**Background**

We make small drives and appliance parts for floor-care brands. They now want a complete robot that vacuums and mops homes unattended, on hard floors and carpet. Our docking station already exists, so the robot must fit it. Volume is 300,000 a year.

**Goals**

- Suction of 25 kPa from the fan, and room for 200 ml of dust.
- 60 ml of water on board.
- With its side running against a wall, it leaves no more than 5 mm of floor unmopped along that wall.
- On carpet, wet cloth is held at least 9 mm clear of the floor plane.
- It drives at 0.25 m/s and climbs 18 mm door sills.
- It works 2.5 hours on a charge, at an average of 29 W from a 14.4 V battery.
- The owner empties dust, changes cloths and clears wound hair without tools.

**Constraints**

- At most 390 mm long and wide when it enters the station, 110 mm high and 4.5 kg.
- It reverses into the station. Measured from its rearmost point and the floor, the station has:
  - two sprung contacts, 20 V and 2 A, 48 mm apart, 41 mm up, reaching 8 mm in;
  - a water nozzle on the centreline, 58 mm up;
  - a suction mouth of 20 x 21 mm under the belly, centred 144.5 mm ahead.
- Hair, grit and mop water must not stop the drives.
- The battery pack is certified to IEC 62133-2.
- Works cost is at most 130 US dollars. Our drive lines serve several products, so few different drive pieces are wanted.

---

**What the floor asks of it**

I budget 3.91 kg, or 38 N. The hardest moment is a sill. A 35 mm radius wheel that meets an 18 mm edge touches it 61 degrees from its lowest point. With 17 N on the wheel it needs 17 × 0.035 × sin 61° = 0.52 N m to lift itself. That sets the wheel drives. Wet cloth sets the mop drives. Energy is plain: 29 W for 2.5 h is 72.5 Wh, and a 14.4 V, 5.2 Ah pack holds 74.9 Wh.

**A round body, with everything in a row**

A square-fronted body at the 390 mm limit swings corners 276 mm from its centre, so it cannot turn beside a wall. I take a round body of 350 mm with two driven wheels near its middle. From front to back come caster, battery, roller, bin, fan and mops.

The deck is 82 mm high. A camera alone would keep the top flat, but it sees little in the dark under a bed. A scanning lidar under a turret brings the height to 97 mm. The cap floats on three springs over two switches, so a knock on it is felt.

**Mopping up to the wall**

Two round pads of 133 mm turn against each other. Drawn in, they leave 42 mm unmopped at each side. Pads wide enough for the full width would be 175 mm across and would run into the tyres. So the right pad's gearbox swings 52 degrees about an upright pivot, on a 46.3 mm arm. The pad's edge then lies 173.4 mm from the centreline, 1.6 mm short of the body's side.

A spring pulls the pad out, so it yields to furniture, and a crank draws it in. The spring's 13 N on a 19.3 mm lever needs 8.2 N at the crank pin, 30.6 mm from the pivot. On the 14.9 mm crank that is at most 0.12 N m, against the gear motor's rated 0.15.

**Lifting wet pads without lift motors**

A lift motor for each pad is the obvious way. The cost aim rules it out, because the spin motor can do the job by reversing. A slit collar then holds the spindle by friction while two ramps on the gear's hub run under its cross pin and raise it 10.5 mm. Going forward, a sprung cam screws it down again.

With about 3 N on the cloth and a friction of 1, each ring of cloth needs 3 × 0.046 = 0.14 N m at its mean radius, and the collar adds 0.017. The motor gives 7 mN m × 30.2 × 0.73 = 0.15 N m. That falls just short, and the peak of 0.3 is only for moments, so the mop spring must be softer unless tests show less friction.

**One motor and few gears for five drives**

Metal gear motors would be compact, but six of them would eat the cost aim. Wheels, pads and side brush share one size of brushed can motor, one pinion and the same first two gears. The roller has a larger motor. There are 26 gears from eleven patterns, nearly eight million a year, so all are moulded.

- Every mesh pairs acetal with nylon.
- Pinions have a profile shift of +0.3, just enough to save 12 teeth from undercut.
- The wheels' four stages give 71.8:1. The motor's 5,400 rpm becomes 75 rpm, and 6 mN m becomes 0.28 N m at 90% a stage.
- In the wheels' last stage, 13 and 37 teeth would give 64.6:1 and a peak of 0.5 N m, 4% less than a sill needs. 12 and 38 teeth fit the same centres and give 0.5 × 71.8 / 64.6 = 0.556 N m.
- At that peak the last mesh carries 0.556 / 0.0152 = 37 N. On 3.6 mm of face, with a form factor of 0.3, that is 37 / (3.6 × 0.8 × 0.3) = 43 MPa, below acetal's yield of about 65 MPa, but fatigue and heat have to be worked out.

**Wheels that reach down**

Fixed wheels would lose the floor when the belly rides on a sill. Each wheel therefore hangs on an arm that is also its gearbox, with the motor on the pivot, so the motor's lead only twists. The wheel drops 30 mm. A 28 N spring on a 21.5 mm lever gives 28 × 21.5 / 65 = 9 N at the tyre. The tyre's blocks are 2 mm high, to hook on an edge that friction alone would not climb.

Arms and gear cases are nylon with 30% glass, for stiff bearing seats. A ring in the wheel overlaps the bearing's boss to keep hair out.

The belly's sloping front edge meets the sill first; then a 33 degree skid on the caster's fork slides up it. Two stacks of steel plates beside it, 183 g, move the centre of mass about 5 mm forward and keep the nose down.

**Dust, air and water**

The roller turns at 1,200 rpm on a deck that floats 2.2 mm down and 4.8 mm up. A soft duct leads to the bin, then come a pleated filter and a bought 25 kPa blower. The bin sits over the station's suction mouth, with a rubber flap that the station sucks open.

Water enters by a check valve at the rear and fills a welded tank. A two-channel pump meters it through silicone hoses to an outlet over each pad.

**How the shell is moulded**

Chassis, covers, bin and tank are ABS; bumper and top panels are tougher PC-ABS. Walls are about 2 mm, inside corners mostly 0.9 mm and draft 0.6 degrees. Side cores are kept to the pieces that need openings across the pull. Where steel shuts on steel at a slope, it has 3 degrees or more. Rubber is moulded straight on to the wheels and the roller core. Mop spindles are stainless, because they stand in water.

**Leads, sensing and stopping**

Most looms run along the walls to keyed sockets on one main board, with slack at arms, deck and swing arm. The lidar's 5 V plug fits no 3.3 V socket. Cliff sensors, wheel-drop switches and a bin switch stop the drives. The bumper moves 3 mm against two springs and reports a knock by two switches. There is no stop button.

**Building and opening it**

Mop drives, fan, tank and pump go into the chassis, then caster, roller deck, brush drive and wheel modules. Board and lidar follow, and the finished top is screwed on from below. Battery and bottom cover come next; roller, brush, pads and bin last. To change the battery, remove the side brush and five cover screws.

The side brush pulls off its six-sided shaft by hand. A screw would hold it harder, but the owner would need a tool to clear hair there. Two 5 mm magnets hold it instead, one in the shaft's end and one in the brush, with about 5 N by my estimate. The brush has the pads' motor and current limit, but 22.7:1 in place of their 30.2:1. In a stall it can so reach 0.3 × 22.7 / 30.2 = 0.23 N m, and a tuft's tip then pulls with 0.23 / 0.0615 = 3.7 N. That is mostly sideways, on the shaft's six flats, but a tuft that catches and pulls down leaves the magnets little in hand.

**Check against the brief**

- Size: met. 350 mm long, about 355 mm wide over the side brush, 97 mm high, against 390, 390 and 110. The drawn-in pads still stand 14 mm outside the body's circle at the rear corners, which the steering must allow for.
- Mass: met, at 3.91 kg of 4.5. The ballast is mass I would rather not carry.
- Suction: 25 kPa is the blower's rating; to be tested in the robot.
- Dust: met, about 240 ml beside filter and finger well, against 200.
- Water: met, about 70 ml up to the overflow, against 60.
- Wall strip: met on the right side, 1.6 mm of the 5 allowed. The left pad doesn't swing, so the robot must keep walls on its right. With the right pad out, a 41 mm gap opens between the pads, which the next lane must cover.
- Cloth lift: met, 10.5 mm against 9.
- Speed: met, 75 / 60 × π × 0.07 = 0.27 m/s against 0.25.
- Sills: met on paper for bumper and wheels, to be tested; open at the roller guard. With the caster up on the sill, the body rises only 18 × 64 / 127.5 = 9 mm at the guard's front, and the floating deck sinks 3 mm there. The guard's upright rim then tops out at 15 mm and butts against a square sill, so a ramp must be added ahead of it. The bumper strip clears 20.4 mm and its screw heads 18.6 mm, and the wheels' peak is 0.556 / 0.52 = 1.07 times what the climb needs. With only 7% in hand, a run-up and the belly taking some weight still help. The climb and the last mesh's teeth, at 43 MPa, are both to be tested.
- Running time: met on paper with a new pack, but with only 3% in reserve, so to be tested. Ageing soon uses that up, so the pack needs cells above 2.6 Ah. At the fan's full 60 W it lasts under 1.3 hours. Recharging at 1.5 A takes at least 3.5 hours.
- No tools: met for bin, cloths, roller and side brush, though the hold of the brush's magnets has to be tested; missed for the drive wheels, which are screwed on. The wheels come off only inward, where their wells block them, so I ask the buyer whether hair there may be left to a service. If not, a hold that opens by hand and a way out of the wells have to be worked out; the model has neither. A snap ring holds the caster; whether a hand can pull it out has to be tested.
- Station: met. The contacts lie 48 mm apart, 41 mm up and 5.7 mm in, within the station's 8 mm reach. The refill port is central, 58 mm up; the emptying port, 20 x 21 mm, is centred 144.5 mm ahead.
- Hair, grit and water: to be tested. The drag collar wears, and its spring follows 0.2 mm.
- IEC 62133-2: to be shown by the pack's certificate.
- Cost: not costed; a priced parts list has to show the 130 dollars. Shared motors and gears, moulded gears and the lift by reversing serve it.
- Repair: several sensors are glued in, so replacing one is slow.

design.py (build123d, millimetres) builds the pieces and their assembly, and ends with product, the parts list, where each made piece names the folder of its shop programs. Its other words: bodies: what moves as one, the first standing still; joins: how the copies of a body hold; joints: a tree, each at 0 in the pose drawn; stops: copies that meet at the end of a range; couples: gears, screws, belts and cables; followers: pushed along until they touch; rolls: how it runs on the floor; springs: their two ends; cables: drawn only; order: each copy with the way it comes from, and how far; show: about six seconds of the product at work; along: threaded on before the wire is fixed; bends: pressed aside as the other moves; limbs: a latch, tab or flap that bends as part of its piece; yearly: how many are made in a year; spec: the ratings, loads, sizes and flows of such a product; drives: what moves each axis. Part 1 of 4:

FILE: design.py
"""Robot vacuum and mop: +y is the way it drives, +x its right side."""

from collections import namedtuple
from functools import cache
from math import acos, asin, atan, atan2, cos, degrees, hypot, pi, radians, sin, sqrt, tan

from build123d import *


def polar(r, angle, about=(0, 0)):
    return about[0] + r * cos(radians(angle)), about[1] + r * sin(radians(angle))


def both(*points):
    """The points and their mirror images on the robot's left."""
    return [(side * p[0], *p[1:]) for side in (1, -1) for p in points]


def chain(stages, headings):
    """Gear centres from the motor on; the last stage comes back to the x axis."""
    gaps, centres = [m * (a + b) / 2 for m, a, b in stages], [(0, 0)]
    for gap, heading in zip(gaps, headings):
        centres.append(polar(gap, heading, centres[-1]))
    return [*centres, (centres[-1][0] + sqrt(gaps[-1] ** 2 - centres[-1][1] ** 2), 0)]


# Body
RADIUS, HEIGHT, WALL, THIN, DRAFT = 175, 97, 2, 1.8, 0.6
CORNER, SHUT_OFF = 0.9, 3  # radius of the mouldings' inside corners; draft where a mould's steel shuts on steel
BELLY, INSIDE, FLOOR, BED = 12, 14.5, 23.5, 26  # the two faces of the bottom cover, and of the chassis floor
ROOF, DECK = 74.4, 77.4  # the two faces of the upper housing's deck
LEDGE, CREST, PANEL, TOP = 79.5, 81.5, 80, 82  # rim's flat and crest; the two faces of the top panels at their edges
PANEL_FIELD = 79.3  # their underside further in
SKIRT, SKIRT_WALL, INNER_R, FRONT_R, PANEL_R = 20, 2.5, 164.5, 165, 163.7
REAR_START, BUMPER_END, BUMPER_TRAVEL, BUMPER_SWAY = (174.3, -15), (175, -2.5), 3, 2.2
END_SLANT, END_RIDGE = (30, 24), 4  # the bumper's ends run so far inward and forward
BUMPER_FOOT, BOWL_BACK, SENSOR_Z = 22.2, 8, 17
SEAM, SEAM_SIDE, SEAM_BENDS, SEAM_GAP = 60, 47.7, (102, 123), 0.8
LIDAR, CAP_HALF, CAP_SKIRT, RECESS_HALF = (0, 60), 36.8, 89, 45.3
BUTTONS, BUTTON_SIZE, BUTTON_PITCH = (0, 123.3), (61, 15.3), 20
KEYS, KEY_HEAD = [(k * BUTTON_PITCH, BUTTONS[1]) for k in (-1, 0, 1)], (79.3, 80.8)  # three keys under one soft face
TAB_HALF, TAB_R = 19.5, (163.9, 169.9)
WINDOW_HALF, WINDOW_Z, CAMERA_Z = 70, (26, 72), 44
CLIFFS = [(51, 148, -19), (-51, 148, 19), (155, 26, 99), (-155, 26, 81)]  # x, y, heading
CARPET, PORT, LABEL = (33, 150), (-10, -41, 10, -20), (-53, 66, 53, 101)
SENSOR_SOCKET = (6.8, 4, 4.6)  # on the back of each sensor in the belly
CONTACT_X, CONTACT_Z, REFILL_Z, WALL_EYE = 24, (35, 47), 58, (39, 43)  # rear and right faces

# Screws in plastic: pilot, clearance hole and boss radii
PILOT, CLEAR, BOSS = 1.2, 1.65, 3.2
SMALL_PILOT, SMALL_CLEAR, SMALL_BOSS = 0.9, 1.25, 2.5
SMALL_SLOT = (3.6, 2.7)  # for screws so far apart that shrinkage moves them
TOWER_TOP, COVER_SEAT = 66, 15
HOUSING_SCREWS = [(156, -53), (94, -137), (0, -151), (-135, -97), (-108, 112), (79, 79)]
COVER_SCREWS = [(-73, 118), (91, 124), (156, -25), (99, -25), (-144.6, -54)]
PANEL_SCREWS = both((116, 72), (48, 140))
CAP_HEADINGS = (90, 213, 327)
CAP_POSTS = [polar(r, a, LIDAR) for r, a in zip((33.6, 35.4, 35.4), CAP_HEADINGS)]
CAP_SPIGOT_R, CAP_TRAVEL, LIDAR_Z, CAP_SWITCH = 2.25, 1.1, (57.5, 71.5), (12.8, 5.8, 6.5)  # the cap floats over two switches on the lidar's base
STRIP_SCREWS = [polar(171.2, a) for a in (8, 50, 130, 172)]
BUMPER_PEGS, BUMPER_PEG_R, MAGNETS, LID_PEGS = both((92, 122)), 2.6, both((62, 46), (50, -140)), both((110, -20))

# Gearboxes: z = 0 is the inside of the motor plate; module, pinion and wheel of each stage
GEAR_ROOM, PLANE_A, PLANE_B, SHIFT, BACKLASH = 8.8, (0.6, 4.2), (4.6, 8.2), 0.3, 0.07
PIN_D, PIN_L, BORE_R, NOSE_R, JOURNAL_R, JOURNAL_CORNER = 2, 12, 1.1, 12.6, 13.8, 0.7
MOTOR_R, MOTOR_L, ROLLER_MOTOR_R, ROLLER_MOTOR_L = 12.2, 30.8, 13.85, 38
Mounting = namedtuple("Mounting", "shaft_r boss_r boss_height screw_r thread pitch plate")
FACE_370, FACE_385 = Mounting(1, 3.2, 1.6, 8.5, 3, 0.5, THIN), Mounting(1.15, 5, 2.6, 8, 2.5, 0.45, 2.6)  # the motors' standard faces
PRESS = 0.04  # on the radius of bearing seats and pinions; the rings also lie between shoulders, and the shafts are knurled
FIRST, SECOND, THIRD, FOURTH = (0.5, 12, 36), (0.6, 14, 38), (0.7, 14, 39), (0.8, 12, 38)
WHEEL_STAGES, BRUSH_STAGES = [FIRST, SECOND, THIRD, FOURTH], [FIRST, SECOND, THIRD]
MOP_STAGES, ROLLER_STAGES = [FIRST, SECOND, (0.7, 14, 52)], [FIRST, (0.6, 14, 26), (0.6, 26, 30)]
WHEEL_TRAIN, MOP_TRAIN = chain(WHEEL_STAGES, (0, 0, 0)), chain(MOP_STAGES, (36, 8))
BRUSH_TRAIN, ROLLER_TRAIN = chain(BRUSH_STAGES, (45, 12)), chain(ROLLER_STAGES, (22, 12))
WHEEL_LID_SCREWS = [(18.6, 12), (18.6, -12), (54.6, 15), (54.6, -15)]
MOP_LID_SCREWS, BRUSH_LID_SCREWS = [(20, -13.8), (-8.9, -6.5), (36.5, 21.3)], [(20, -12.4), (-7.8, -7.8), (37.7, 17.2)]
ROLLER_LID_SCREWS = [(-10.2, -4.1), (25, -9.6), (19.5, 18)]
LID_FACE, UPRIGHT_Z = GEAR_ROOM + THIN, 38.8  # the upright gearboxes' z = 0 above the floor

# Drive wheels
TYRE_R, TYRE_W, TRACK, AXLE_Y, TREADS, RIM_R = 35, 24, 242, -2, 22, 30.5
ARM_X, ARM_LEAN, DROP = 135.6, 10, 29  # the arm turns DROP degrees for 30 mm at the wheel
ARM_L, HUB_ROOM = WHEEL_TRAIN[-1][0], 16
PIVOT = polar(ARM_L, ARM_LEAN, (AXLE_Y, TYRE_R))  # y, z
HORN_R, HORN_LEAN, HORN_Z, SPRING_POST_Y, PEG_R = 22, 12, 4.2, -38.5, 2.4
POST_BACKING = (12, 1.5, 16)  # thickens the wall under the spring's post: to each side, into the well, and down from the roof
CROSS_WALL = (3, 12.6)  # ties the journal's seat to the screwed outer wall, between arm and spring: thickness, and depth under the roof
SLOT_DRAFT = 3  # of the spring's slot, along whose sides the mould's halves shut on each other
WELL_X, WELL_Y, WELL_STEP, FENDER_TOP = (107.5, 148.6), (-39, 78.4), (130.8, 43), ROOF - 0.4
FENDER_SCREWS, FENDER_EAR, DROP_SWITCH = [(154.4, 54), (154.4, -12), (101.7, -10)], 3.2, (121, 62)

# Caster
CASTER, CASTER_WELL, CASTER_R, CASTER_TRAIL, CASTER_HALF = (0, 135.5), 24, 12, 10, 9
STEM_R, STEM_Z = 2, (26.5, 33.5, 34.7, 54)  # foot, collar's two faces, top of the socket; the long socket keeps the swivel free
SKID_SLOPE = 33  # of the fork's leading flank

# Roller and its floating deck
ROLLER, ROLLER_R, ROLLER_X, CORE_R, FINS, FIN_TWIST = (36, 19), 19, (-82, 90.5), 11, 6, 55
TUNNEL_R, TUNNEL_X, DECK_ARM_X, DECK_PIVOT_Y, DECK_FLOAT = 19.8, (-83, 95.5), 73, -14, (-2.5, 5.5)
REST_Y, REST_TOP = 68, 2.2  # the deck's two stop fingers: their tips, and their height over the pivot
GUARD, GUARD_Z, MOUTH_MID, MOUTH_HALF = (-103, 2, 103, 62), (4.5, 6.3, 9), 4, 14.7
LATCH_X, LATCH_OFF, LATCH_W, LATCH_SPAN = 46, 23.8, 12, 34
INLET, ROLLER_LEAN, DECK_LUG = (-22, 32, 22, 49), 12, 23.8

# Side brush
BRUSH, BRUSH_R, BRUSH_ARMS, BRUSH_HEADING, HUB_Z = (118, 92), 61.5, (5, 72, 218.5), -33, (6.5, 15.3)
BRUSH_EARS = [(10, -19), (5, 24.2)]

# Mops
PAD, PAD_R, PAD_T, HOLDER_R, LIFT, SWING = (66.5, -103), 66.4, 5, 62, 10.5, 52
SWING_HEADING, SWING_L = 239.6, MOP_TRAIN[-1][0]
SWING_PIVOT = polar(-SWING_L, SWING_HEADING, PAD)
SPINDLE_R, SPINDLE_Z, SOCKET, CROSS_PIN_Z, RAMP, TOWER_Z = 6, (10, 47.2), (8.2, 13), 44.8, 140, 72.4
CAM_FLOAT, CAM_Z, WATER_WINDOWS = (-1.5, 2.1), (61.9, 63.3), (34, 45)  # the floor holds the lift cam 1.5 off its seat
CRANK_HEADING, CRANK_OFF, CRANK_R, CRANK_PIN_R, CRANK_SWEEP = -12, 34, 14.9, 3, 230
CRANK = polar(CRANK_OFF, CRANK_HEADING, SWING_PIVOT)
LEVER_HEADING = CRANK_HEADING - degrees(asin(CRANK_R / CRANK_OFF))
BRACKET_Z, BRACKET_FEET, SWING_POST, SWING_ANCHOR, SWING_SPRING_Z = 43, [(91, -39), (150, -68)], (22, 0), (145, -84), 49.5
SWING_PEG_TOP = SWING_SPRING_Z + 4  # a flange screw on each peg keeps the hook on
KIDNEY_SCREWS, MOP_EARS, SWING_COVER_Z = [(80.5, -45.5), (101, -47), (51, -122)], [(15.7, -21), (62, 21)], (FLOOR - 3, FLOOR - 1.6)

# Air, water and electrics
BIN, BIN_Z, BAY_GAP, FILTER = (-72, -50, 72, 2), (26, 75), 0.6, (104, 11, 42)
BAY, BAY_WALL = BAY_GAP - (BIN_Z[1] - BED) * tan(radians(DRAFT)), 2.5  # the bay's room round the bin's rim, at the floor
BIN_LATCH, BIN_CATCH_Z = (-29, -19), 66.5
BIN_KEY, BIN_KEY_R, BIN_KEY_Z, HALL_SIZE = (49, 5.6), 4.1, 66, (6, 2.4, 18)  # the key lets the bin in one way only, and holds a magnet over a Hall switch
FAN, FAN_R, FAN_Z, FAN_HEADING, FAN_NECK, PLENUM_HALF = (0, -100), 33, (41, 62, 73), 240, (21, 42), 54
FAN_SCREWS, DUCT_SCREWS, MOUNT_T = [polar(38, a, FAN) for a in (35, 145, 270)], [(-44, -67.5), (13.5, -126.6)], 1.5
TANK = [(-108, -44.5, 4), (-164, -44.5, 3), (-157, -66, 30), (-143, -89, 4), (-108, -89, 4)]
TANK_SCREWS, TANK_PORTS, TANK_TOP, BREATHER = [(-124, -53), (-138, -65)], [(-115, 33), (-116.5, 67), (-124.5, 68)], 73.5, (-130, -60)  # ports: to the pump, from the dock, overflow
PUMP, NOZZLES = (-107, -115), [(84, -142.5), (-87, -139), (TANK_PORTS[2][0], -105)]  # over the holders, the right one at both ends of its swing; the third is the overflow's
VALVE_R, VALVE_Y, RECEIVER, RECEIVER_Z = 4.95, (-155.7, -171.6), (0, -166.4), 70
PUMP_SCREWS, LOW_BOSS = [polar(16, a, PUMP) for a in (165, 315)], 35
BATTERY, BATTERY_Y = (134, 37.5, 37), 86.2
BATTERY_TOP, BATTERY_ROOF = INSIDE + BATTERY[2], INSIDE + BATTERY[2] + 0.7
SQUEEZED = 1.4  # 2 mm foam in its place
LIDAR_SCREWS, LIDAR_EAR_Z = both((30, 86), (38, 8.4)), 64
BOARD_Z, BOARD_T, BOARD_SCREWS = 57.8, 1.6, both((66, 73), (58, 128))
BOARD_OUTLINE = [(-100, 68, 2), (-42, 68, 2), (-42, 91, 3), (-23, 99, 3), (23, 99, 3), (42, 91, 3), (42, 68, 2), (72, 68, 2), (72, 130, 3), (54, 144, 3), (-60, 144, 3), (-100, 116, 3)]
KEY_BOARD, KEY_BOARD_Z, KEY_SCREWS, KEY_HEIGHT, KEY_TRAVEL = (76, 20), 69, both((33.5, BUTTONS[1])), 1.7, 0.45
REAR_BOARD, REAR_SCREWS = (43, -144), [(14, -154), (72, -135)]
REAR_OUTLINE = [(-33, -14, 2), (19, -14, 2), (33, -7, 2), (33, 13, 2), (-33, 13, 2)]
EYE_Z, EYE_SCREWS, LASERS = 38, both((37, 140)), both((57, 149))
BUMP_SWITCH, BUMP_Z, BUMP_RIB_Y, PLUNGER_PLAY = (79, 132.5), 33, 149, 0.6
BUMP_SPRING_Y = (BUMP_SWITCH[1] + 4.5, BUMP_RIB_Y - 2.5)
SWING_ENDS, HALL_SPOT, HALL_Z, WALL_SENSOR = (-40, 9), (SWING_L, -13.2), (46.6, 46.6 + HALL_SIZE[2]), (156, WALL_EYE[0])
SWING_SWITCHES = [polar(55.4, a, SWING_PIVOT) for a in SWING_ENDS]  # the swing lever's tip breaks their beams at both ends of its stroke
SWING_SWITCH_SIZE, SWING_SWITCH_SLOT, SWING_SWITCH_Z = (6, 5, 8), (4, 4), BED - 0.8  # the slot's depth and gap; their seats in the floor
LEVER_L = 55  # from the swing's pivot to the lever's tip
SPEAKER = (-87, -12)
WEIGHTS, WEIGHT_SIZE, WEIGHT_HOLES, WEIGHT_PLATES = both((40, 121.5)), (26, 26, 3), both((6.5, 0)), 6  # a stack on each side of the caster keeps the nose down against tank and pads
WEIGHT_SCREWS = [(x + u, y + v) for x, y in WEIGHTS for u, v in WEIGHT_HOLES]
PROCESSOR, PROCESSOR_SIZE, SINK_HEIGHT, BATTERY_LEAD = (-25, 123), (30, 30, 2.6), 4.8, (-38, 81)
SOCKETS = {  # on the main board
    "battery": (-54.5, 84), "fan": (51, 76), "right wheel": (64, 89), "right rear": (60, 97), "rear board": (39.5, 103), "side brush": (67, 106), "right front": (64, 119),
    "left wheel": (-91, 73), "left rear": (-89.5, 84), "roller": (-76, 74.5), "left front": (-76, 121), "lidar": (-16, 103), "keys": (10, 104.2), "turret and bin": (23, 104.2), "camera": (1, 139.4), "right laser": (46, 139.5), "left laser": (-48, 139.5),
}
REAR_SOCKETS, KEY_SOCKET = {"main board": (57, -136.5), "contacts": (16.5, -136.5), "receiver": (57, -153)}, (10, 116.7)
CONTACT_Y, CONTACT_SCREW_Y = -169.3, -163.5


# ---------------------------------------------------------------- sketches and features


def disc(r, at=(0, 0)):
    return Face(Wire.make_circle(r)).moved(Pos(at[0], at[1]))


def discs(r, points):
    return [disc(r, p) for p in points]


def outline(*arcs):
    """A face bounded by points and three-point arcs, joined by straight lines."""
    edges = []
    for this, following in zip(arcs, [*arcs[1:], arcs[0]]):
        if len(this) == 3:
            edges.append(Edge.make_three_point_arc(*this))
        if (Vector(this[-1]) - Vector(following[0])).length > 1e-5:
            edges.append(Edge.make_line(this[-1], following[0]))
    face = Face(Wire(edges))
    return face if face.normal_at().Z > 0 else -face


def polygon(*corners):
    """Corners (x, y), or (x, y, radius) where they are rounded."""
    arcs = []
    for before, corner, after in zip([corners[-1], *corners], corners, [*corners[1:], corners[0]]):
        at = Vector(corner[:2])
        if len(corner) < 3 or not corner[2]:
            arcs.append([at])
            continue
        a, b = (Vector(before[:2]) - at).normalized(), (Vector(after[:2]) - at).normalized()
        half, r = acos(a.dot(b)) / 2, corner[2]
        arcs.append([at + a * (r / tan(half)), at + (a + b).normalized() * (r / sin(half) - r), at + b * (r / tan(half))])
    return outline(*arcs)


def rect(x0, y0, x1, y1, r=0, grow=0):
    r = r and max(r + grow, 0.4)
    return polygon((x0 - grow, y0 - grow, r), (x1 + grow, y0 - grow, r), (x1 + grow, y1 + grow, r), (x0 - grow, y1 + grow, r))


def block(w, h, at=(0, 0), r=0, heading=0):
    return rect(-w / 2, -h / 2, w / 2, h / 2, r).moved(Pos(at[0], at[1]) * Rot(0, 0, heading))


def hull(*circles, grow=0):
    """The band stretched round circles (x, y, r)."""
    outer = [max(circles, key=lambda c: c[0] * cos(radians(a + 0.3)) + c[1] * sin(radians(a + 0.3)) + c[2]) for a in range(360)]
    ring = [c for c, before in zip(outer, [outer[-1], *outer]) if c != before]
    leave = [degrees(atan2(b[1] - a[1], b[0] - a[0]) - acos((a[2] - b[2]) / hypot(b[0] - a[0], b[1] - a[1]))) for a, b in zip(ring, [*ring[1:], ring[0]])]
    return outline(*([polar(c[2] + grow, come + k * ((go - come) % 360) / 2, c) for k in range(3)] for c, come, go in zip(ring, [leave[-1], *leave], leave)))


def slot(length, width, at=(0, 0), heading=0):
    return hull(*((*polar(side * (length - width) / 2, heading, at), width / 2) for side in (1, -1)))


def arc_slot(r, half, start, end, about=(0, 0)):
    along = (start, (start + end) / 2, end)
    cap = lambda angle, turn: [polar(half, angle + turn + k * 90, polar(r, angle, about)) for k in range(3)]
    return outline([polar(r + half, a, about) for a in along], cap(end, 0), [polar(r - half, a, about) for a in along[::-1]], cap(start, 180))


def sector(r0, r1, start, end, about=(0, 0)):
    along = (start, (start + end) / 2, end)
    return outline([polar(r1, a, about) for a in along], [polar(r0, a, about) for a in along[::-1]])


def hexagon(flats):
    return polygon(*(polar(flats / sqrt(3), 60 * k) for k in range(6)))


def squircle(half, about=LIDAR):
    """The turret's rounded square: four flat arcs and four corner arcs."""
    corner_off, side_off = 8.3, 17.5
    side_r, meet = half + side_off, degrees(atan2(corner_off, corner_off + side_off))
    corner_r = side_r - hypot(corner_off, corner_off + side_off)
    arcs = []
    for a in range(0, 360, 90):
        arcs.append([polar(side_r, a + k, polar(-side_off, a, about)) for k in (-meet, 0, meet)])
        arcs.append([polar(corner_r, a + k, polar(corner_off * sqrt(2), a + 45, about)) for k in (meet, 45, 90 - meet)])
    return outline(*arcs)


def teeth(module, count, shift):
    """A 20 degree involute gear with a tooth on +x."""
    pitch = module * count / 2
    base, tip, root = pitch * cos(radians(20)), pitch + module * (1 + shift), pitch - module * (1.25 - shift)
    involute = lambda r: tan(acos(min(base / r, 1))) - acos(min(base / r, 1))
    half = lambda r: degrees((module * (pi / 2 + 2 * shift * tan(radians(20))) - BACKLASH) / (2 * pitch) + involute(pitch) - involute(r))
    flank, arcs = (root, (max(root, base) + tip) / 2, tip), []
    for k in range(count):
        arcs.append([polar(r, 360 * k / count - half(r)) for r in flank])
        arcs.append([polar(r, 360 * k / count + half(r)) for r in flank[::-1]])
    return outline(*arcs)


ALONG_X, ALONG_Y = Plane.YZ, Plane.XZ  # sketches in (y, z) run toward +x, those in (x, z) toward -y


def prisms(sketches, start, end, slope=DRAFT, plane=Plane.XY, radius=0):
    """Sketches extruded from start to end, narrowing by the draft as they go. radius rounds the edges at the end."""
    way, solids = Vector(0, 0, 1 if end > start else -1), []
    for face in [f for s in (sketches if isinstance(sketches, list) else [sketches]) for f in s.faces()]:
        solid = extrude(face.moved(Pos(0, 0, start)), abs(end - start), dir=way, mode=Mode.PRIVATE).solid()
        if slope:
            solid = solid.draft([f for f in solid.faces() if abs(f.normal_at().Z) < 0.5], Plane((0, 0, start), z_dir=way), slope)
        if radius:
            solid = solid.fillet(radius, solid.edges().filter_by_position(Axis.Z, end - 0.01, end + 0.01))
        solids.append(solid.moved(plane.location))
    return solids


def prism(sketch, start, end, slope=DRAFT, plane=Plane.XY):
    return prisms(sketch, start, end, slope, plane)[0]


def turned(*profile, at=(0, 0)):
    """A profile of (r, z) corners revolved about an upright axis."""
    return revolve(polygon(*profile).moved(Rot(0, 0, -80) * Plane.XZ.location), Axis.Z, mode=Mode.PRIVATE).solid().moved(Pos(at[0], at[1]))


def pad(sketches, start, end, slope=DRAFT, plane=Plane.XY, radius=0):
    add(prisms(sketches, start, end, slope, plane, radius))


def pocket(sketches, mouth, floor, slope=DRAFT, plane=Plane.XY, radius=0):
    add(prisms(sketches, mouth, floor, slope, plane, radius), mode=Mode.SUBTRACT)


def roots(part, z, way=1):
    """The sharp inside corners in which walls stand on the flat faces at z (way 1), or hang from them (-1)."""
    flats = [face for face in part.faces().filter_by(Plane.XY) if abs(face.center().Z - z) < 0.01 and face.normal_at().Z * way > 0]
    level = {edge for face in flats for edge in face.edges()}
    return ShapeList(edge for face in part.faces() if (face.center().Z - z) * way > CORNER for edge in face.edges() if edge in level)


def rooted(sketch, foot, top):
    """A prism with a rounded root, on a sole that lies just inside the wall on which it stands."""
    foot -= 0.05
    solid = prism(offset(sketch, 2 * CORNER, mode=Mode.PRIVATE), foot, foot - CORNER, 0).fuse(prism(sketch, foot, top))
    return solid.fillet(CORNER, roots(solid, foot))


def cut(solids):
    add(solids, mode=Mode.SUBTRACT)


def cored(blank, side_cores):
    """A moulding less what its cores form."""
    with BuildPart() as part:
        add(blank)
        cut([core for core, way in side_cores])
    return part.part


def mirrored(piece, plane):
    with BuildPart() as part:
        add(piece)
        mirror(about=plane, mode=Mode.REPLACE)
    return part.part


def flipped(sketch):
    return [sketch, *(face if face.normal_at().Z > 0 else -face for face in sketch.mirror(Plane.YZ).faces())]


def upright(output, heading, train):
    """The frame of a gearbox that stands motor up, with its output shaft at the given place."""
    return Plane((*polar(-train[-1][0], heading, output), UPRIGHT_Z), x_dir=(*polar(1, heading), 0), z_dir=(0, 0, -1)).location


def spot(frame, x, y, z=0):
    return tuple((frame * Pos(x, y, z)).position)


RIGHT_ARM, LEFT_ARM = (Plane((side * ARM_X, *PIVOT), x_dir=(0, *polar(-1, ARM_LEAN)), z_dir=(side, 0, 0)).location for side in (1, -1))
RIGHT_MOP, LEFT_MOP = upright(PAD, SWING_HEADING, MOP_TRAIN), upright(both(PAD)[1], 180 - SWING_HEADING, MOP_TRAIN)
BRUSH_BOX = upright(BRUSH, BRUSH_HEADING, BRUSH_TRAIN)
ROLLER_BOX = Plane((TUNNEL_X[0] - THIN, *polar(ROLLER_TRAIN[-1][0], 90 + ROLLER_LEAN, ROLLER)), x_dir=(0, *polar(-1, 90 + ROLLER_LEAN)), z_dir=(-1, 0, 0)).location
FAN_FRAME = Pos(*FAN) * Rot(0, 0, FAN_HEADING)
BRUSH_SCREWS, MOP_SCREWS = [spot(BRUSH_BOX, *p)[:2] for p in BRUSH_EARS], [spot(LEFT_MOP, *p)[:2] for p in MOP_EARS]
SPEAKER_SCREWS = [(SPEAKER[0], SPEAKER[1] + side * 17.3) for side in (1, -1)]
BUMP_SCREWS = both((BUMP_SWITCH[0] - 9, BUMP_SWITCH[1]), (BUMP_SWITCH[0] + 9, BUMP_SWITCH[1]))
CONTACT_SCREWS = both((CONTACT_X, CONTACT_SCREW_Y))
REST_DROP, REST_RISE = (round((REST_Y - DECK_PIVOT_Y) * sin(radians(abs(angle))), 1) for angle in DECK_FLOAT)
REST_CEILING, BIN_HALL_Z = ROLLER[1] + REST_TOP + REST_RISE, BIN_KEY_Z - 0.8 - HALL_SIZE[2]


# ---------------------------------------------------------------- shell


def plan(inset):
    """The body without its bumper: full radius behind, set in ahead of the two slanted faces."""
    tip = sum(REAR_START) - inset * sqrt(2)
    return (disc(RADIUS - inset) & polygon((0, tip), (-400, tip - 400), (400, tip - 400))) + disc(INNER_R - inset)


def floor_plan(inset=0):
    return plan(SKIRT_WALL + 0.4 + inset) + (disc(FRONT_R - inset) & rect(-200, 14 + inset, 200, 200))


def drum(r):
    """All within a wall that has radius r at the bumper's lower edge."""
    return turned((0, SKIRT - 2), (r + 2 * tan(radians(DRAFT)), SKIRT - 2), (r - 70 * tan(radians(DRAFT)), SKIRT + 70), (0, SKIRT + 70))


def rim_top(inner):
    """The flat, slope and crest that run round the top of bumper and rear wall."""
    edge = RADIUS - (CREST - 1 - SKIRT) * tan(radians(DRAFT))
    return [(edge, CREST - 1), (edge - 0.3, CREST - 0.3), (edge - 1, CREST), (172, CREST), (169.5, LEDGE), (inner, LEDGE)]


RIM_UNDER = [(170.2, LEDGE - THIN), (RADIUS - SKIRT_WALL - (LEDGE - SKIRT) * tan(radians(DRAFT)), LEDGE), (RADIUS - SKIRT_WALL, SKIRT)]


def tab_outline(grow=0):
    return (disc(TAB_R[1] + grow) - disc(TAB_R[0] - grow)) & rect(-TAB_HALF, -171.2, TAB_HALF, -150, 3.5, grow)


def latch_notches():
    """Room for the bin lid's two latches."""
    return flipped(rect(BIN[2] - 1, BIN_LATCH[0] - 5.2, BIN[2] + 3.2, BIN_LATCH[1] + 5.2, 0.6))


def bin_key(grow=0):
    return hull((*BIN_KEY, BIN_KEY_R), (BIN_KEY[0], BIN[3] - 1, BIN_KEY_R), grow=grow)


@cache
def upper_housing_blank():
    hollow = plan(SKIRT_WALL).face()
    hollow = hollow.fillet_2d(2, hollow.vertices().filter_by_position(Axis.Y, -30, 12))
    with BuildPart() as part:
        add(turned((0, SKIRT), (RADIUS, SKIRT), *rim_top(161), (160.5, DECK), (0, DECK)))
        add(prism(plan(-0.5) & polygon((0, sum(REAR_START)), (-400, sum(REAR_START) - 400), (400, sum(REAR_START) - 400)) + disc(INNER_R), SKIRT + 1, HEIGHT), mode=Mode.INTERSECT)
        cut(prism(rect(-200, -5, 200, 200), DECK, HEIGHT, -5))
        cut([*prisms(hollow, SKIRT, ROOF, radius=CORNER), prism(rect(-200, 12, 200, 200), SKIRT, ROOF, 3)])
        cut(turned((162.6, ROOF - 1), (162.8, LEDGE - THIN - CORNER), (162.8 + CORNER, LEDGE - THIN), RIM_UNDER[0], (171.6, LEDGE - 0.3), (171.8, ROOF - 1)) & prism(rect(-200, -200, 200, -18), ROOF - 1, TOP))
        pad([sector(162.2, INNER_R - 0.8, *angles) for angles in ((31, 64), (116, 149))], ROOF, BED + 25)  # front wall
        fillet([edge for edge in roots(part, ROOF, -1) if edge.geom_type == GeomType.CIRCLE and abs(edge.radius - 162.2) < 0.1 and edge.center().Y > 12], CORNER)
        pad(squircle(42) - squircle(CAP_HALF + 1.5), DECK, PANEL + 0.4, 2)  # plinth round the turret
        fillet([edge for edge in roots(part, DECK) if edge in part.edges(Select.LAST)], CORNER)
        pad(discs(BUMPER_PEG_R, BUMPER_PEGS), DECK, LEDGE + 0.3)
        pad(discs(3.2, KEYS), DECK, KEY_HEAD[0] - 0.8, 2)  # guide the keys
        add([prism(disc(BOSS, p), DECK + 0.5 if hypot(*p) > 162 else ROOF, TOWER_TOP) for p in HOUSING_SCREWS])
        pad(discs(4.8, PANEL_SCREWS), ROOF, ROOF - 4)
        pad(discs(4.8, MAGNETS), ROOF, ROOF - 0.8)
        pad(discs(SMALL_BOSS, KEY_SCREWS), ROOF, KEY_BOARD_Z + BOARD_T)
        fillet(roots(part, ROOF, -1).filter_by(lambda edge: edge.is_closed), CORNER)
        pocket(discs(PILOT, HOUSING_SCREWS), TOWER_TOP, ROOF)
        pocket(discs(SMALL_PILOT, KEY_SCREWS), KEY_BOARD_Z + BOARD_T, DECK - 1.3)
        pocket([slot(2 * SMALL_BOSS + 1.4, 2 * SMALL_BOSS + 0.5, p) for p in PANEL_SCREWS], DECK, ROOF - 2)
        pocket(discs(3.05, MAGNETS), DECK, DECK - 2.1, 0)
        pocket([rect(*BIN, 5, BAY_GAP + 0.6) + latch_notches() + bin_key(0.8), disc(29.8, LIDAR), *discs(2.7, LID_PEGS), *discs(CAP_SPIGOT_R + 0.28, CAP_POSTS)], DECK, ROOF, 2)
        pocket([slot(*SMALL_SLOT, p) for p in PANEL_SCREWS], DECK, ROOF - 4)
        pocket(discs(1.72, KEYS), KEY_HEAD[0] - 0.8, ROOF)
        pocket(rect(-99, 12, -41, 36, 4), ROOF, DECK - 1.3, 45)  # room for the roller's motor when its deck rises
        pocket(tab_outline(0.15), LEDGE - THIN - 0.5, CREST)
    return part.part


def upper_housing_cores():
    """Vents, contact windows and the refill port in the rear wall."""
    vents = [slot(34, 2.6, (x, z)) for x in (-60, 60) for z in range(44, 66, 5)]
    holes = [*(rect(x - 7, CONTACT_Z[0], x + 7, CONTACT_Z[1], 2) for x in (-CONTACT_X, CONTACT_X)), disc(5, (0, REFILL_Z))]
    pins = prisms(vents, 152, 180, -DRAFT, ALONG_Y) + prisms(holes, 168, 180, -DRAFT, ALONG_Y)
    return [(prism(rect(-82, 30, 82, 68, 3), 180, 230, -3, ALONG_Y).fuse(*pins), "-Y")]


@cache
def make_upper_housing():
    return cored(upper_housing_blank(), upper_housing_cores())


def ahead_of_seam(shift):
    (a, b), lean = SEAM_BENDS, shift * 0.27
    return polygon((-200, SEAM_SIDE + shift), (-b - lean, SEAM_SIDE + shift, 12), (-a - lean, SEAM + shift, 12), (a + lean, SEAM + shift, 12), (b + lean, SEAM_SIDE + shift, 12), (200, SEAM_SIDE + shift), (200, 200), (-200, 200))


def top_panel(sketch, field):
    pad(sketch - squircle(RECESS_HALF - 2.9), PANEL, TOP, 3)
    pad(field - squircle(RECESS_HALF + 1), PANEL, PANEL_FIELD, 45)
    pocket(squircle(RECESS_HALF), TOP, TOP - 0.5, 5)
    pocket(squircle(RECESS_HALF - 0.2), TOP - 0.5, PANEL + 0.4, 71)


@cache
def make_front_panel():
    with BuildPart() as part:
        top_panel(disc(PANEL_R) & ahead_of_seam(SEAM_GAP / 2), (disc(142) & ahead_of_seam(3)) - rect(-36, 90, 36, 150))
        pocket(slot(*(size + 0.5 for size in BUTTON_SIZE), BUTTONS), TOP, PANEL, 2)
        pad(discs(SMALL_BOSS, PANEL_SCREWS), PANEL, ROOF - 2)
        pad(flipped(rect(50, 66, 100, 67.4)) + flipped(rect(66, 74, 67.4, 130)), PANEL, DECK)  # ribs
        pocket(discs(SMALL_PILOT, PANEL_SCREWS), ROOF - 2, PANEL + 0.4)
    return part.part


@cache
def make_lid():
    with BuildPart() as part:
        top_panel(disc(PANEL_R) - ahead_of_seam(-SEAM_GAP / 2), disc(157.5) - ahead_of_seam(-3))
        pocket([sector(PANEL_R - 3, PANEL_R + 2, a, a + 11) for a in (251, 278)], PANEL, PANEL + 1, 20)  # undercuts to lift it by
        pad([sector(154, 155.4, 168, 372), *flipped(rect(84, -130, 85.4, 50)), rect(-85, -71.4, 85, -70)], PANEL, DECK)  # ribs
        pad(discs(4.4, MAGNETS), PANEL, DECK + 0.1)
        pad([disc(2.5, p) - disc(1.2, p) for p in LID_PEGS], PANEL, ROOF, 2)
        pocket(discs(3.05, MAGNETS), DECK, DECK + 2.2, 0)
    return part.part


@cache
def make_turret_cap():
    with BuildPart() as part:
        pad(squircle(CAP_HALF + 0.3), CAP_SKIRT, HEIGHT, 3)
        fillet(part.edges().group_by(Axis.Z)[-1], 1.2)
        pocket(squircle(CAP_HALF - 1.6), CAP_SKIRT, HEIGHT - THIN, 3, radius=CORNER)
        pad(discs(3, CAP_POSTS), HEIGHT - THIN, TOP)
        pad(discs(CAP_SPIGOT_R, CAP_POSTS), TOP, ROOF)  # pass through the springs and the deck
        pocket(discs(SMALL_PILOT, CAP_POSTS), ROOF, HEIGHT - 5)
    return part.part


@cache
def make_button_strip():
    """A soft face, its flange and two cross ribs standing on the deck, so that each third gives by itself."""
    (length, width), under = BUTTON_SIZE, KEY_HEAD[1]
    ribs = [block(1.4, 2 * width, (side * BUTTON_PITCH / 2, 0)) for side in (1, -1)]
    with BuildPart() as part:
        pad(slot(length + 3, width + 3), DECK, PANEL, 2)
        pad(slot(length, width), PANEL, TOP, 2)
        pocket(slot(length - 1.4, width - 1.4), TOP, TOP - 0.4, 80)  # the dished face
        pocket([slot(3, 0.6, (x, 0), 90) for x in (-11.5, 11.5)], TOP - 0.4, TOP - 0.6, 10)
        pocket(slot(length - 1.8, width - 1.8) - ribs, DECK, under, 2)
        pad([disc(4.3, p) - disc(3.33, p) for p in shifted(KEYS, BUTTONS)], under, under - 1.2, 2)  # grip the keys' heads
    return part.part


@cache
def make_key():
    with BuildPart() as part:
        pad(disc(3.5), *KEY_HEAD, 3)
        pad(disc(1.5), KEY_HEAD[0], KEY_BOARD_Z + BOARD_T + KEY_HEIGHT)
    return part.part


@cache
def make_rear_window():
    with BuildPart() as part:
        pad((disc(170) - disc(163.8)) & rect(-TAB_HALF - 4, -180, TAB_HALF + 4, -150), LEDGE - THIN - 1.4, LEDGE - THIN)
        pad(tab_outline(-0.1), LEDGE - THIN, TOP + 0.6, 1)
        pocket(arc_slot(sum(TAB_R) / 2, 1.6, 264.6, 275.4), LEDGE - THIN - 1.4, TOP - 0.8, 1, radius=CORNER)
    return part.part


def bumper_plan():
    (x, y), (inward, forward) = BUMPER_END, END_SLANT
    end, inner = (x + inward / 3, y - forward / 3), (x - inward, y + forward)
    return polygon(end, (end[0], 200), (-end[0], 200), *both(end)[1:], *both(inner)[::-1])


END_FRAME = Pos(*BUMPER_END) * Rot(0, 0, degrees(atan2(END_SLANT[1], -END_SLANT[0]))) * Pos(0.3, 0)  # at the ridge's foot, x along the right end face


def end_facets():
    """Each end face of the bumper parts on a ridge from its outer foot to its inner top; below the ridge it is drafted toward the core."""
    turn = 2 * degrees(atan(tan(radians(DRAFT)) / tan(radians(END_RIDGE))))
    return prisms(flipped(rect(-2, 0, 6, 6).moved(END_FRAME * Rot(0, 0, -turn))), BUMPER_FOOT, LEDGE - THIN)


def window_outline(grow=0):
    return rect(-WINDOW_HALF, WINDOW_Z[0], WINDOW_HALF, WINDOW_Z[1], 9, grow)


@cache
def bumper_blank():
    under = LEDGE - THIN
    with BuildPart() as part:
        add(turned((RADIUS, SKIRT), *rim_top(159), (158.9, under), *RIM_UNDER))
        add(prism(bumper_plan(), BUMPER_FOOT, HEIGHT), mode=Mode.INTERSECT)
        cut(end_facets())
        pad([hull((x, y + 1.5, 7.8), (x + x / 23, y + 9, 8)) for x, y in BUMPER_PEGS], under, LEDGE, 3)
        moves = [(0, 0), (0, BUMPER_TRAVEL), *both((BUMPER_SWAY, BUMPER_TRAVEL / 2))]  # a knock on the flank rides it back along the slanted sides; the springs centre it again
        pocket([hull(*((x + u, y + v, BUMPER_PEG_R) for u, v in moves)) for x, y in BUMPER_PEGS], under, LEDGE, 0)
        ribs = flipped(block(1.2, 6, (BUMP_SWITCH[0], BUMP_RIB_Y + 3))) + [hull((*p, 2.4), (p[0] * 1.03, p[1] * 1.03, 2.6)) for p in STRIP_SCREWS]
        add([rib & drum(RADIUS - 1) for rib in prisms(ribs, BUMPER_FOOT, LEDGE - 0.1, -DRAFT)])
        ramp = polygon((BUMP_RIB_Y - 1, BUMPER_FOOT - 1), (BUMP_RIB_Y + 3, BUMPER_FOOT - 1), (BUMP_RIB_Y - 1, BUMPER_FOOT + 7))  # leads the plunger on to the rib
        for x, y in both(BUMP_SWITCH):
            pocket(ramp, x - 1, x + 1, 0, ALONG_X)
        pocket(discs(SMALL_PILOT, STRIP_SCREWS), BUMPER_FOOT, BUMPER_FOOT + 5.6)
    return part.part


def bumper_cores():
    """The two windows, and lifters that free the wall above the strip's bosses."""
    inside = drum(RADIUS - SKIRT_WALL - 0.5).fuse(prism(rect(-200, -100, 200, 1), SKIRT, TOP, 0))
    lifters = [prism(rect(x - 4 + (x < -160) * 1.9, BUMPER_FOOT + 7, x + 4 - (x > 160) * 1.9, ROOF + 0.8), -y - 7, 80, -DRAFT, ALONG_Y) & inside for x, y in STRIP_SCREWS]
    eye = prism(slot(20, 9, WALL_EYE), 164, 230, -DRAFT, ALONG_X)  # the wall sensor's window
    return [(prism(window_outline(), -152, -230, -DRAFT, ALONG_Y), "+Y"), (eye, "+X"), *((core, "-Y") for core in lifters)]


@cache
def make_bumper():
    return cored(bumper_blank(), bumper_cores())


@cache
def make_bumper_plunger():
    """A flange screw in its tail keeps it in the switch's guide, and is the flag that breaks the beam."""
    length, stem = BUMP_RIB_Y - BUMP_SWITCH[1] - 0.15, BUMP_SPRING_Y[1] - BUMP_SWITCH[1]
    with BuildPart() as part:
        pad(disc(3.6), stem, length, 5)
        pad(disc(2.2), stem, 0)
        pocket(disc(SMALL_PILOT), 0, stem)
    return part.part


@cache
def make_bumper_strip():
    with BuildPart() as part:
        pad((disc(RADIUS - 0.1) - disc(FRONT_R + BUMPER_TRAVEL + 0.4)) & bumper_plan(), BUMPER_FOOT, BUMPER_FOOT - THIN, 2)
        pocket([slot(*SMALL_SLOT, p) for p in STRIP_SCREWS], BUMPER_FOOT, BUMPER_FOOT - THIN, 0)
    return part.part


@cache
def make_sensor_window():
    back = RADIUS - SKIRT_WALL
    forward = lambda sketch, slope=1: prism(sketch, -145, -180, slope, ALONG_Y)
    skin = lambda r: prism(rect(-100, 0, 100, 100), -140, -185, 0, ALONG_Y) - drum(r)
    frame, eyes = (-33, 28.5, 33, 68.5, 7), [(side * 58.5 - 8, 30, side * 58.5 + 8, 67.5, 6) for side in (1, -1)]
    with BuildPart() as part:
        add([forward(window_outline(2.8)) & drum(back), forward(window_outline(0.1)) & drum(RADIUS - 0.15)])
        cut([drum(back - 1.5), forward(window_outline(-1.6)) & drum(back + 0.2)])
        add([(forward(rect(*eye, 1.2), -1) & drum(back + 0.5)) - drum(168.8) for eye in eyes] + [(forward(rect(*frame, 0.4), -1) & drum(back + 0.5)) - drum(170.8)])
        cut([forward(rect(*eye, -0.6), -1) & skin(170.5) for eye in eyes] + [prism(rect(*frame), -175, -169, 25, ALONG_Y) & skin(172.5)])
        add((prism(rect(-27, 33, 27, 64, 4), -168, -176, 5, ALONG_Y) & drum(174.2)) - drum(172))  # the camera's raised pane
        cut(forward(rect(-24.5, 35.5, 24.5, 61.5, 3)) & drum(172.4))
        cut([forward(sketch, -1) & skin(173.85) for sketch in (rect(-22, 53, 22, 60.5, 1.5), disc(6, (0, CAMERA_Z)) - disc(3.4, (0, CAMERA_Z)))])
    return part.part


def cover_plan(inset):
    """The bottom cover ends in two scallops that leave room for the raised pads."""
    left = both(PAD)[1]
    scallop = polygon((200, -250), (200, -84), (140, -38.4, 25), (103, -38.4, 30), (88, -32, 30), (36, -32, 45), (0, -74, 11), (-22, -50), (-66, -66), (-124, -66), (-200, -118), (-200, -250))
    return floor_plan(inset) - (offset(scallop, inset, mode=Mode.PRIVATE) if inset else scallop) - disc(PAD_R + 4.6 + inset, left)


def sensor_holes(grow=0):
    return [slot(17 + grow, 8 + grow, c, c[2]) for c in CLIFFS] + [disc(6.5 + grow / 2, CARPET)]

@cache
def make_bottom_cover():
    wall = INSIDE - BELLY
    bowl = lambda t, r=0: turned((0, BELLY + t), (162.5 - t / 3, BELLY + t, r), (180 - t / 3, BELLY + t + 14), (0, BELLY + t + 14), at=(0, -BOWL_BACK))
    dish = lambda t: turned((0, BELLY - 1), (34 + t / 3 + 2 * t + 2, BELLY - 1), (25 + t / 3, BELLY + 4.5 + t), (0, BELLY + 4.5 + t), at=BRUSH)
    well = polygon((WELL_X[0], -36, 1), (135, -36, 1), (135, -22, 1), (WELL_X[1], -22, 1), (WELL_X[1], 50.2, 1), (WELL_X[0], 50.2, 1))
    saddles = [(side * (DECK_ARM_X + 3.1), DECK_PIVOT_Y) for side in (1, -1)]
    hollow = (prism(cover_plan(wall), FLOOR, BELLY, 2) & bowl(wall, wall)).solid()
    feet = [edge for face in hollow.faces() if abs(face.normal_at().Z) < 0.1 for edge in face.edges().filter_by_position(Axis.Z, BELLY, INSIDE + 0.01)]  # of its upright walls
    with BuildPart() as part:
        add((prism(cover_plan(0), FLOOR, BELLY, 2) & bowl(0)) - dish(0))
        cut(hollow.fillet(CORNER, feet) - dish(wall))
        collars = prisms(discs(4.9, COVER_SCREWS), INSIDE, COVER_SEAT + WALL, 2) + [rooted(sketch, INSIDE, SENSOR_Z + 1) for sketch in sensor_holes(4.4)]
        collars += [rooted(sketch, INSIDE, FLOOR) for sketch in (rect(*PORT, 1.5, THIN), disc(CASTER_WELL + THIN, CASTER))]
        add([collar & bowl(1) for collar in collars])
        pad([block(2.4, 5, p) for p in saddles], INSIDE, ROLLER[1] - 2.6)  # close the deck's pivots
        pad([block(110, 1.4, (0, BATTERY_Y + side * (BATTERY[1] / 2 + 1))) for side in (1, -1)], INSIDE, INSIDE + 4)  # battery ribs
        pad([rib(*ends) for a, b in (((30, 116), (64, 116)), ((14, -20), (68, -20)), ((14, -6), (68, -6))) for ends in zip(both(a), both(b))], INSIDE, INSIDE + 4)
        pocket(discs(3.2, COVER_SCREWS), BELLY, COVER_SEAT, 2)
        pocket(rect(*LABEL, 2), BELLY, BELLY + 0.3, 30)
        pocket(disc(CASTER_WELL - 2, (0, CASTER[1] - 9)), BELLY, BELLY + 1, 80)  # scallop behind the caster
        headings = [degrees(atan2(y, x)) for x, y, _ in CLIFFS]
        cut([groove - bowl(0.8) for groove in prisms([sector(162.4, 163.6, a - 5, a + 5) for a in headings], BELLY - 1, FLOOR)])  # a groove outside each cliff sensor
        pocket(block(13, 10, (0, -51), 2), BELLY, BELLY + 0.5, 20)
        pocket([rect(*PORT, 1.5), disc(CASTER_WELL + 0.2, CASTER)], BELLY, FLOOR)
        pocket([*flipped(well), rect(*GUARD, 9, 1.4), disc(8, BRUSH), *sensor_holes(0.4)], BELLY, FLOOR - 1)
        pocket(discs(CLEAR, COVER_SCREWS), BELLY, FLOOR, 0)
    return part.part


def well_outline(grow=0):
    (x0, x1), (y0, y1), (xs, ys), r = WELL_X, WELL_Y, WELL_STEP, 1.2 + grow
    return polygon((x0 - grow, y0 - grow, r), (x1 + grow, y0 - grow, r), (x1 + grow, y1 + grow, r), (xs - grow, y1 + grow, r), (xs - grow, ys + grow, 3.4 - grow), (x0 - grow, ys + grow, r))


def arm_seats(side=1):
    """Where the wheel arm's journal and trunnion lie between chassis and wheel housing."""
    return [prism(disc(r, PIVOT), side * x0, side * x1, 0, ALONG_X) for r, x0, x1 in ((JOURNAL_R + 0.12, 126, 133), (4.12, 146, 153))]


def drop_stop():
    """The floor's edge on which the hanging wheel arm comes to rest."""
    lean = radians(ARM_LEAN + DROP) + asin((HUB_ROOM - NOSE_R) / ARM_L)
    return PIVOT[0] + (NOSE_R + THIN + 0.15 - (PIVOT[1] - BED) * cos(lean)) / sin(lean)


def rib(a, b):
    return block(hypot(b[0] - a[0], b[1] - a[1]), 1.3, ((a[0] + b[0]) / 2, (a[1] + b[1]) / 2), 0, degrees(atan2(b[1] - a[1], b[0] - a[0])))


CHASSIS_RIBS = [
    ((-73.5, -38), (-106.3, -38)), ((40, 10.5), (105, 10.5)), ((-40, 10.5), (-73, 10.5)),
    *(pair for a, b in (((68.6, 66.5), (129.6, 71)), ((24.6, 140), (34.6, 140)), ((58, 106.6), (58, 125.5)), ((14, 106.6), (14, 114.6))) for pair in zip(both(a), both(b))),
    ((-68.6, 104), (-104, 112)), ((-60.5, 128), (-104, 114)), ((4, -150), (70.3, -135.4)), ((73.7, -135), (90, -137)), ((-4, -151), (-66, -151)), ((-4, -148), (-72, -131)),
]
LOOM_FORKS = [((95, 10.8), 14.6, 61.6, 66), ((-101.4, 5.6), 3.2, 58.2, 72)]  # carry the rear looms: place, gap, its floor, top


@cache
def make_chassis():
    length, width = BATTERY[:2]
    battery = lambda grow: rect(-length / 2, BATTERY_Y - width / 2, length / 2, BATTERY_Y + width / 2, 2, grow)
    towers = [(p, BOARD_Z, SMALL_PILOT) for p in BOARD_SCREWS if p[1] > 110] + [(p, LIDAR_EAR_Z, PILOT) for p in LIDAR_SCREWS if p[1] < 60]
    bosses = [(both(*FENDER_SCREWS), PIVOT[1]), (FAN_SCREWS, FAN_Z[0] - MOUNT_T), (BRACKET_FEET + PUMP_SCREWS, LOW_BOSS), (EYE_SCREWS, EYE_Z), (BRUSH_SCREWS, UPRIGHT_Z)]
    small_bosses = [(REAR_SCREWS, LOW_BOSS), (CONTACT_SCREWS, CONTACT_Z[0] - 2)]
    flare = (PIVOT[1] - BED) * tan(radians(DRAFT))  # of a wheel well, from the floor to its rim
    saddles = [(side * (DECK_ARM_X + 3.1), DECK_PIVOT_Y) for side in (1, -1)]
    left_pad = both(PAD)[1]
    with BuildPart() as part:
        lugs = [sector(160, 169.8, a - 1.2, a + 1.2) for a in (56, 124)]  # hold the bumper down, and back its pegs up in a knock
        floor = floor_plan() + flipped(well_outline(2.9)) + lugs + discs(BOSS + 0.9, [*both(FENDER_SCREWS[0]), BRUSH_SCREWS[0]])
        pad(disc(RADIUS), FLOOR, BED, 0)
        # above the floor: the walls of wells, bays and rim, and the forks, all rounded at their roots
        pad(flipped(well_outline(2.2)), BED, PIVOT[1])
        pad(rect(*BIN, 5, BAY + BAY_WALL) - rect(*BIN, 5, BAY), BED, ROOF - 0.2)
        pocket(rect(-PLENUM_HALF - 1.8, -56, PLENUM_HALF + 1.8, -47), ROOF, BED)
        pad(battery(2.6), BED, BATTERY_ROOF + WALL, radius=CORNER + WALL)
        pad(disc(CASTER_WELL + WALL, CASTER), BED, EYE_Z - 0.5, radius=CORNER + WALL)
        pad([sector(169.2, 171.2, *angles) for angles in ((283, 301), (330, 338))] + [sector(161.8, 163.8, *angles) for angles in ((66, 79), (101, 114))], BED, BED + 8.6)
        pad([sector(169.2, 171.2, *angles) for angles in ((188, 194), (219, 246), (344.5, 352))], BED, BED + 36)
        pad([sector(161.8, 163.8, *angles) for angles in ((127, 131), (144.5, 149))], BED, BED + 24)
        pad(block(19, 2.8, RECEIVER), BED, RECEIVER_Z)  # fork for the refill valve; the dock receiver stands on its prongs
        for (x, y), gap, foot, top in LOOM_FORKS:
            pad(block(gap + 4.4, 2.3, (x, y)), BED, top)
            pocket(block(gap, 4, (x, y)), top, foot)
            pad(block(3.6, 2.3, ((WELL_X[0] - 2.8) * x / abs(x), y)), BED, PIVOT[1] - 0.4)  # web to the wheel well
        pad(discs(5, HOUSING_SCREWS), BED, TOWER_TOP)
        fillet(roots(part, BED), CORNER)
        cut(prism(disc(RADIUS + 1), FLOOR, BED + CORNER, 0).cut(prism(floor, FLOOR, BED + CORNER, 2)).solids())
        # the wells' hollows, then seats, notches, bosses and ribs
        pocket(flipped(well_outline(flare) & rect(0, -100, 200, drop_stop() + flare)), PIVOT[1], FLOOR)
        pocket(flipped(well_outline(flare)), PIVOT[1], BED, radius=CORNER)
        cut(arm_seats(1) + arm_seats(-1))
        pad(flipped(rect(57, BIN[3] - 0.45, 59.4, BIN[3] + 1.5)), BED, ROOF - 5)  # keep the bin against its gasket
        pocket(rect(INLET[0], 0, INLET[2], 8, 0, 4.8), ROOF, INLET[1] - 4)
        pocket(latch_notches(), ROOF, BIN_CATCH_Z - 5)
        pocket(block(2 * BIN_KEY_R + 1.4, 12, BIN_KEY), ROOF, BIN_KEY_Z - 0.6)
        pad(block(2.4, 4.4, BIN_KEY), BED, BIN_HALL_Z)
        add([prism(disc(3.7, p), BED, top) for p, top, pilot in towers])
        add([s for points, top in bosses for s in prisms(discs(BOSS + 0.1, points), BED - 1, top)] + [s for points, top in small_bosses for s in prisms(discs(SMALL_BOSS, points), BED - 1, top)])
        pad(discs(BOSS, [p for p in LIDAR_SCREWS if p[1] > 60]), BATTERY_ROOF + WALL, LIDAR_EAR_Z)
        pad(discs(SMALL_BOSS, [p for p in BOARD_SCREWS if p[1] < 110]), BATTERY_ROOF, BOARD_Z)
        pad([block(4.6, 5, (x + (2.3 if abs(x) < 120 else -2.3) * x / abs(x), y)) for x, y in both(*FENDER_SCREWS)], BED, PIVOT[1] - 0.4)  # webs to the walls
        pad([block(5.6, 3, (x, y - 3.6)) for x, y in LIDAR_SCREWS if y < 60], BED, LIDAR_EAR_Z - 0.4)
        pad(discs(SMALL_BOSS, KIDNEY_SCREWS), BED, BED + 4.8)
        pad(disc(8.5, SWING_PIVOT), BED, UPRIGHT_Z - LID_FACE)
        pocket([block(SWING_SWITCH_SIZE[0] + 0.6, SWING_SWITCH_SIZE[1] + 0.6, p, 0.5, a) for p, a in zip(SWING_SWITCHES, SWING_ENDS)], BED, SWING_SWITCH_Z, 10)
        pad(discs(1.7, NOZZLES), BED, BED + 7, 2)
        cradle = outline([polar(VALVE_R + 0.03, a, (0, REFILL_Z)) for a in (182, 270, 358)], [(VALVE_R + 0.4, RECEIVER_Z + 1)], [(-VALVE_R - 0.4, RECEIVER_Z + 1)])
        pocket(cradle, -RECEIVER[1] - 3, -RECEIVER[1] + 3, 0, ALONG_Y)
        pad([block(8.4, 7.4, (x, REST_Y - 1)) for x in (DECK_ARM_X, -DECK_ARM_X)], BED, REST_CEILING + THIN)
        pad([rib(*ends) for ends in CHASSIS_RIBS], BED, BED + 8)
        # below the floor
        pocket(battery(0.6), FLOOR, BATTERY_ROOF, radius=CORNER)
        pocket(disc(CASTER_WELL, CASTER), FLOOR, EYE_Z - 2.5, radius=CORNER)
        add([prism(disc(4.5, CASTER), EYE_Z - 0.5, STEM_Z[3]), prism(disc(4.5, CASTER), EYE_Z - 2.5, STEM_Z[2])])
        pocket([block(4.4, 10, (x, REST_Y - 4.2)) for x in (DECK_ARM_X, -DECK_ARM_X)], FLOOR, REST_CEILING, 2)
        pad(discs(BOSS, COVER_SCREWS), FLOOR, COVER_SEAT + WALL)
        pad(discs(BOSS, WEIGHT_SCREWS), FLOOR, FLOOR - 7)
        pad(discs(SMALL_BOSS, SPEAKER_SCREWS + BUMP_SCREWS), FLOOR, FLOOR - 3)
        pad(discs(1.7, NOZZLES), FLOOR, FLOOR - 1.5, 5)  # drip lips
        pad([sector(165.6, 169.7, a - 1.1, a + 1.1) for a in (56, 124)], FLOOR, BUMPER_FOOT + 0.3)
        pad([block(3, 10, p) for p in saddles], FLOOR, ROLLER[1] - 2.6)
        cut([prism(outline([polar(2.62, a, (DECK_PIVOT_Y, ROLLER[1])) for a in (0, 90, 180)], [(DECK_PIVOT_Y - 2.68, 15)], [(DECK_PIVOT_Y + 2.68, 15)]), x - 2, x + 2, 0, ALONG_X) for x, y in saddles])
        ridge = lambda g: polygon((-16 - g, -175), (16 + g, -175), (14 + g, -139 + g, 11 + g), (-14 - g, -139 + g, 11 + g))  # under the tail, between the pads
        pad((ridge(1) - ridge(-1)) & disc(170), FLOOR, FLOOR - 2.5, 10)
        pocket([disc(31, left_pad), block(13, 5, (0, -165), 1)], FLOOR, FLOOR + 0.4, 20)
        pocket([slot(8, 3, p, a) for p, a in (((15.6, -73), -20), ((-25, -91), 80), ((-63, -54.5), -25), ((0, -132), 0), ((45.7, -151), 0))], FLOOR, FLOOR + 0.8, 10)
        # openings and holes
        pocket(discs(3.4, HOUSING_SCREWS), FLOOR, TOWER_TOP - WALL)
        pocket(disc(STEM_R + 0.55, CASTER), STEM_Z[2], STEM_Z[2] + 1, 30)  # leads the grip ring in
        pocket(disc(STEM_R + 0.1, CASTER), STEM_Z[3], STEM_Z[2], 0)
        add([prism(disc(2, p), FLOOR, top - 11) for p, top, pilot in towers], mode=Mode.SUBTRACT)
        deck_hole = polygon((-100, 8, 2), (-75, 8, 2), (-75, 12.5, 2), (102, 12.5, 2), (102, 63, 2), (-100, 63, 2))
        swing_slot = arc_slot(SWING_L, 15.15, SWING_HEADING - 1, SWING_HEADING + SWING, SWING_PIVOT)  # the crank passes its dead centre short of the slot's end
        sockets = [block(SENSOR_SOCKET[0] + 0.8, SENSOR_SOCKET[1] + 0.8, (x, y), 0.5, heading) for x, y, heading in [*CLIFFS, (*CARPET, 0)]]
        vents = [slot(12, 2, (SPEAKER[0], SPEAKER[1] + 5 * k)) for k in range(-2, 3)]
        pocket(deck_hole, BED + CORNER, FLOOR, 2)
        pocket([swing_slot, disc(15.15, left_pad), disc(6.15, BRUSH), rect(*PORT, 1.5), *vents, *sockets], BED, FLOOR, 2)
        pocket(block(7, 14, BATTERY_LEAD, 1.5), BATTERY_ROOF + WALL, BATTERY_ROOF, 2)
        holes = [(HOUSING_SCREWS, CLEAR, TOWER_TOP, TOWER_TOP - WALL), (TANK_SCREWS + MOP_SCREWS, CLEAR, BED, FLOOR), (DUCT_SCREWS, SMALL_CLEAR, BED, FLOOR), ([SWING_PIVOT], 6.16, BED + 3, FLOOR)]
        holes += [(NOZZLES, 0.75, BED + 7, FLOOR - 1.5), (COVER_SCREWS, PILOT, BELLY, BED - 0.9), (KIDNEY_SCREWS, SMALL_PILOT, FLOOR, BED + 3.6)]
        holes += [(points, PILOT, top, BED - 0.6) for points, top in bosses] + [(points, SMALL_PILOT, top, BED - 1) for points, top in small_bosses]
        holes += [([p], pilot, top, top - 9) for p, top, pilot in towers] + [([p for p in LIDAR_SCREWS if p[1] > 60], PILOT, LIDAR_EAR_Z, BATTERY_ROOF + 1.5)]
        holes += [([p for p in BOARD_SCREWS if p[1] < 110], SMALL_PILOT, BOARD_Z, BATTERY_ROOF + 1), (WEIGHT_SCREWS, PILOT, BED, FLOOR - 7), (SPEAKER_SCREWS + BUMP_SCREWS, SMALL_PILOT, BED, FLOOR - 3)]
        cut([s for points, r, mouth, end in holes for s in prisms(discs(r, points), mouth, end, DRAFT if abs(end - mouth) > 3 else 0)])
    return part.part


# ---------------------------------------------------------------- gearboxes


def gear_room(train, stages, screws, last=0):
    """Circles that the walls of a gearbox keep clear of."""
    wheels = [(*centre, m * (count / 2 + 1 - SHIFT) + 0.6) for centre, (m, _, count) in zip(train[1:], stages)]
    return [(0, 0, NOSE_R), *wheels[:-1], (*train[-1], last or wheels[-1][2]), *((*p, 1) for p in screws)]


def motor_screws(train, face):
    return [polar(face.screw_r, degrees(atan2(train[1][1], train[1][0])) + side * 90) for side in (1, -1)]


def gear_tub(train, room, screws, face=FACE_370):
    """The half that carries the motor: walls, a locating lip, screw bosses and seats for the gear pins."""
    pad(hull(*room, grow=THIN + 0.15), -THIN, GEAR_ROOM + 0.8, 1)
    pocket(hull(*room, grow=0.9), GEAR_ROOM + 0.8, GEAR_ROOM, 2)
    pocket(hull(*room), GEAR_ROOM, 0, 1, radius=CORNER)
    pad(discs(2.35, screws), 0, GEAR_ROOM, 1)
    pad(discs(2.2, train[1:-1]), 0, PLANE_A[0] - 0.15, 0)
    pad(discs(2.2, train[2:-1]), -THIN, -THIN - 0.9, 0)
    pocket(discs(SMALL_PILOT, screws), GEAR_ROOM, 1.6)
    pocket(discs(PIN_D / 2, train[2:-1]), 1, (GEAR_ROOM - PIN_L) / 2 - 0.05, 0)
    if face.plate > THIN:
        pad(disc(10.6), -THIN, -face.plate, 5)
    pocket([disc(PIN_D / 2, train[1]), disc(face.boss_r + 0.05), *discs(face.thread / 2 + 0.15, motor_screws(train, face))], 1, -face.plate, 0)
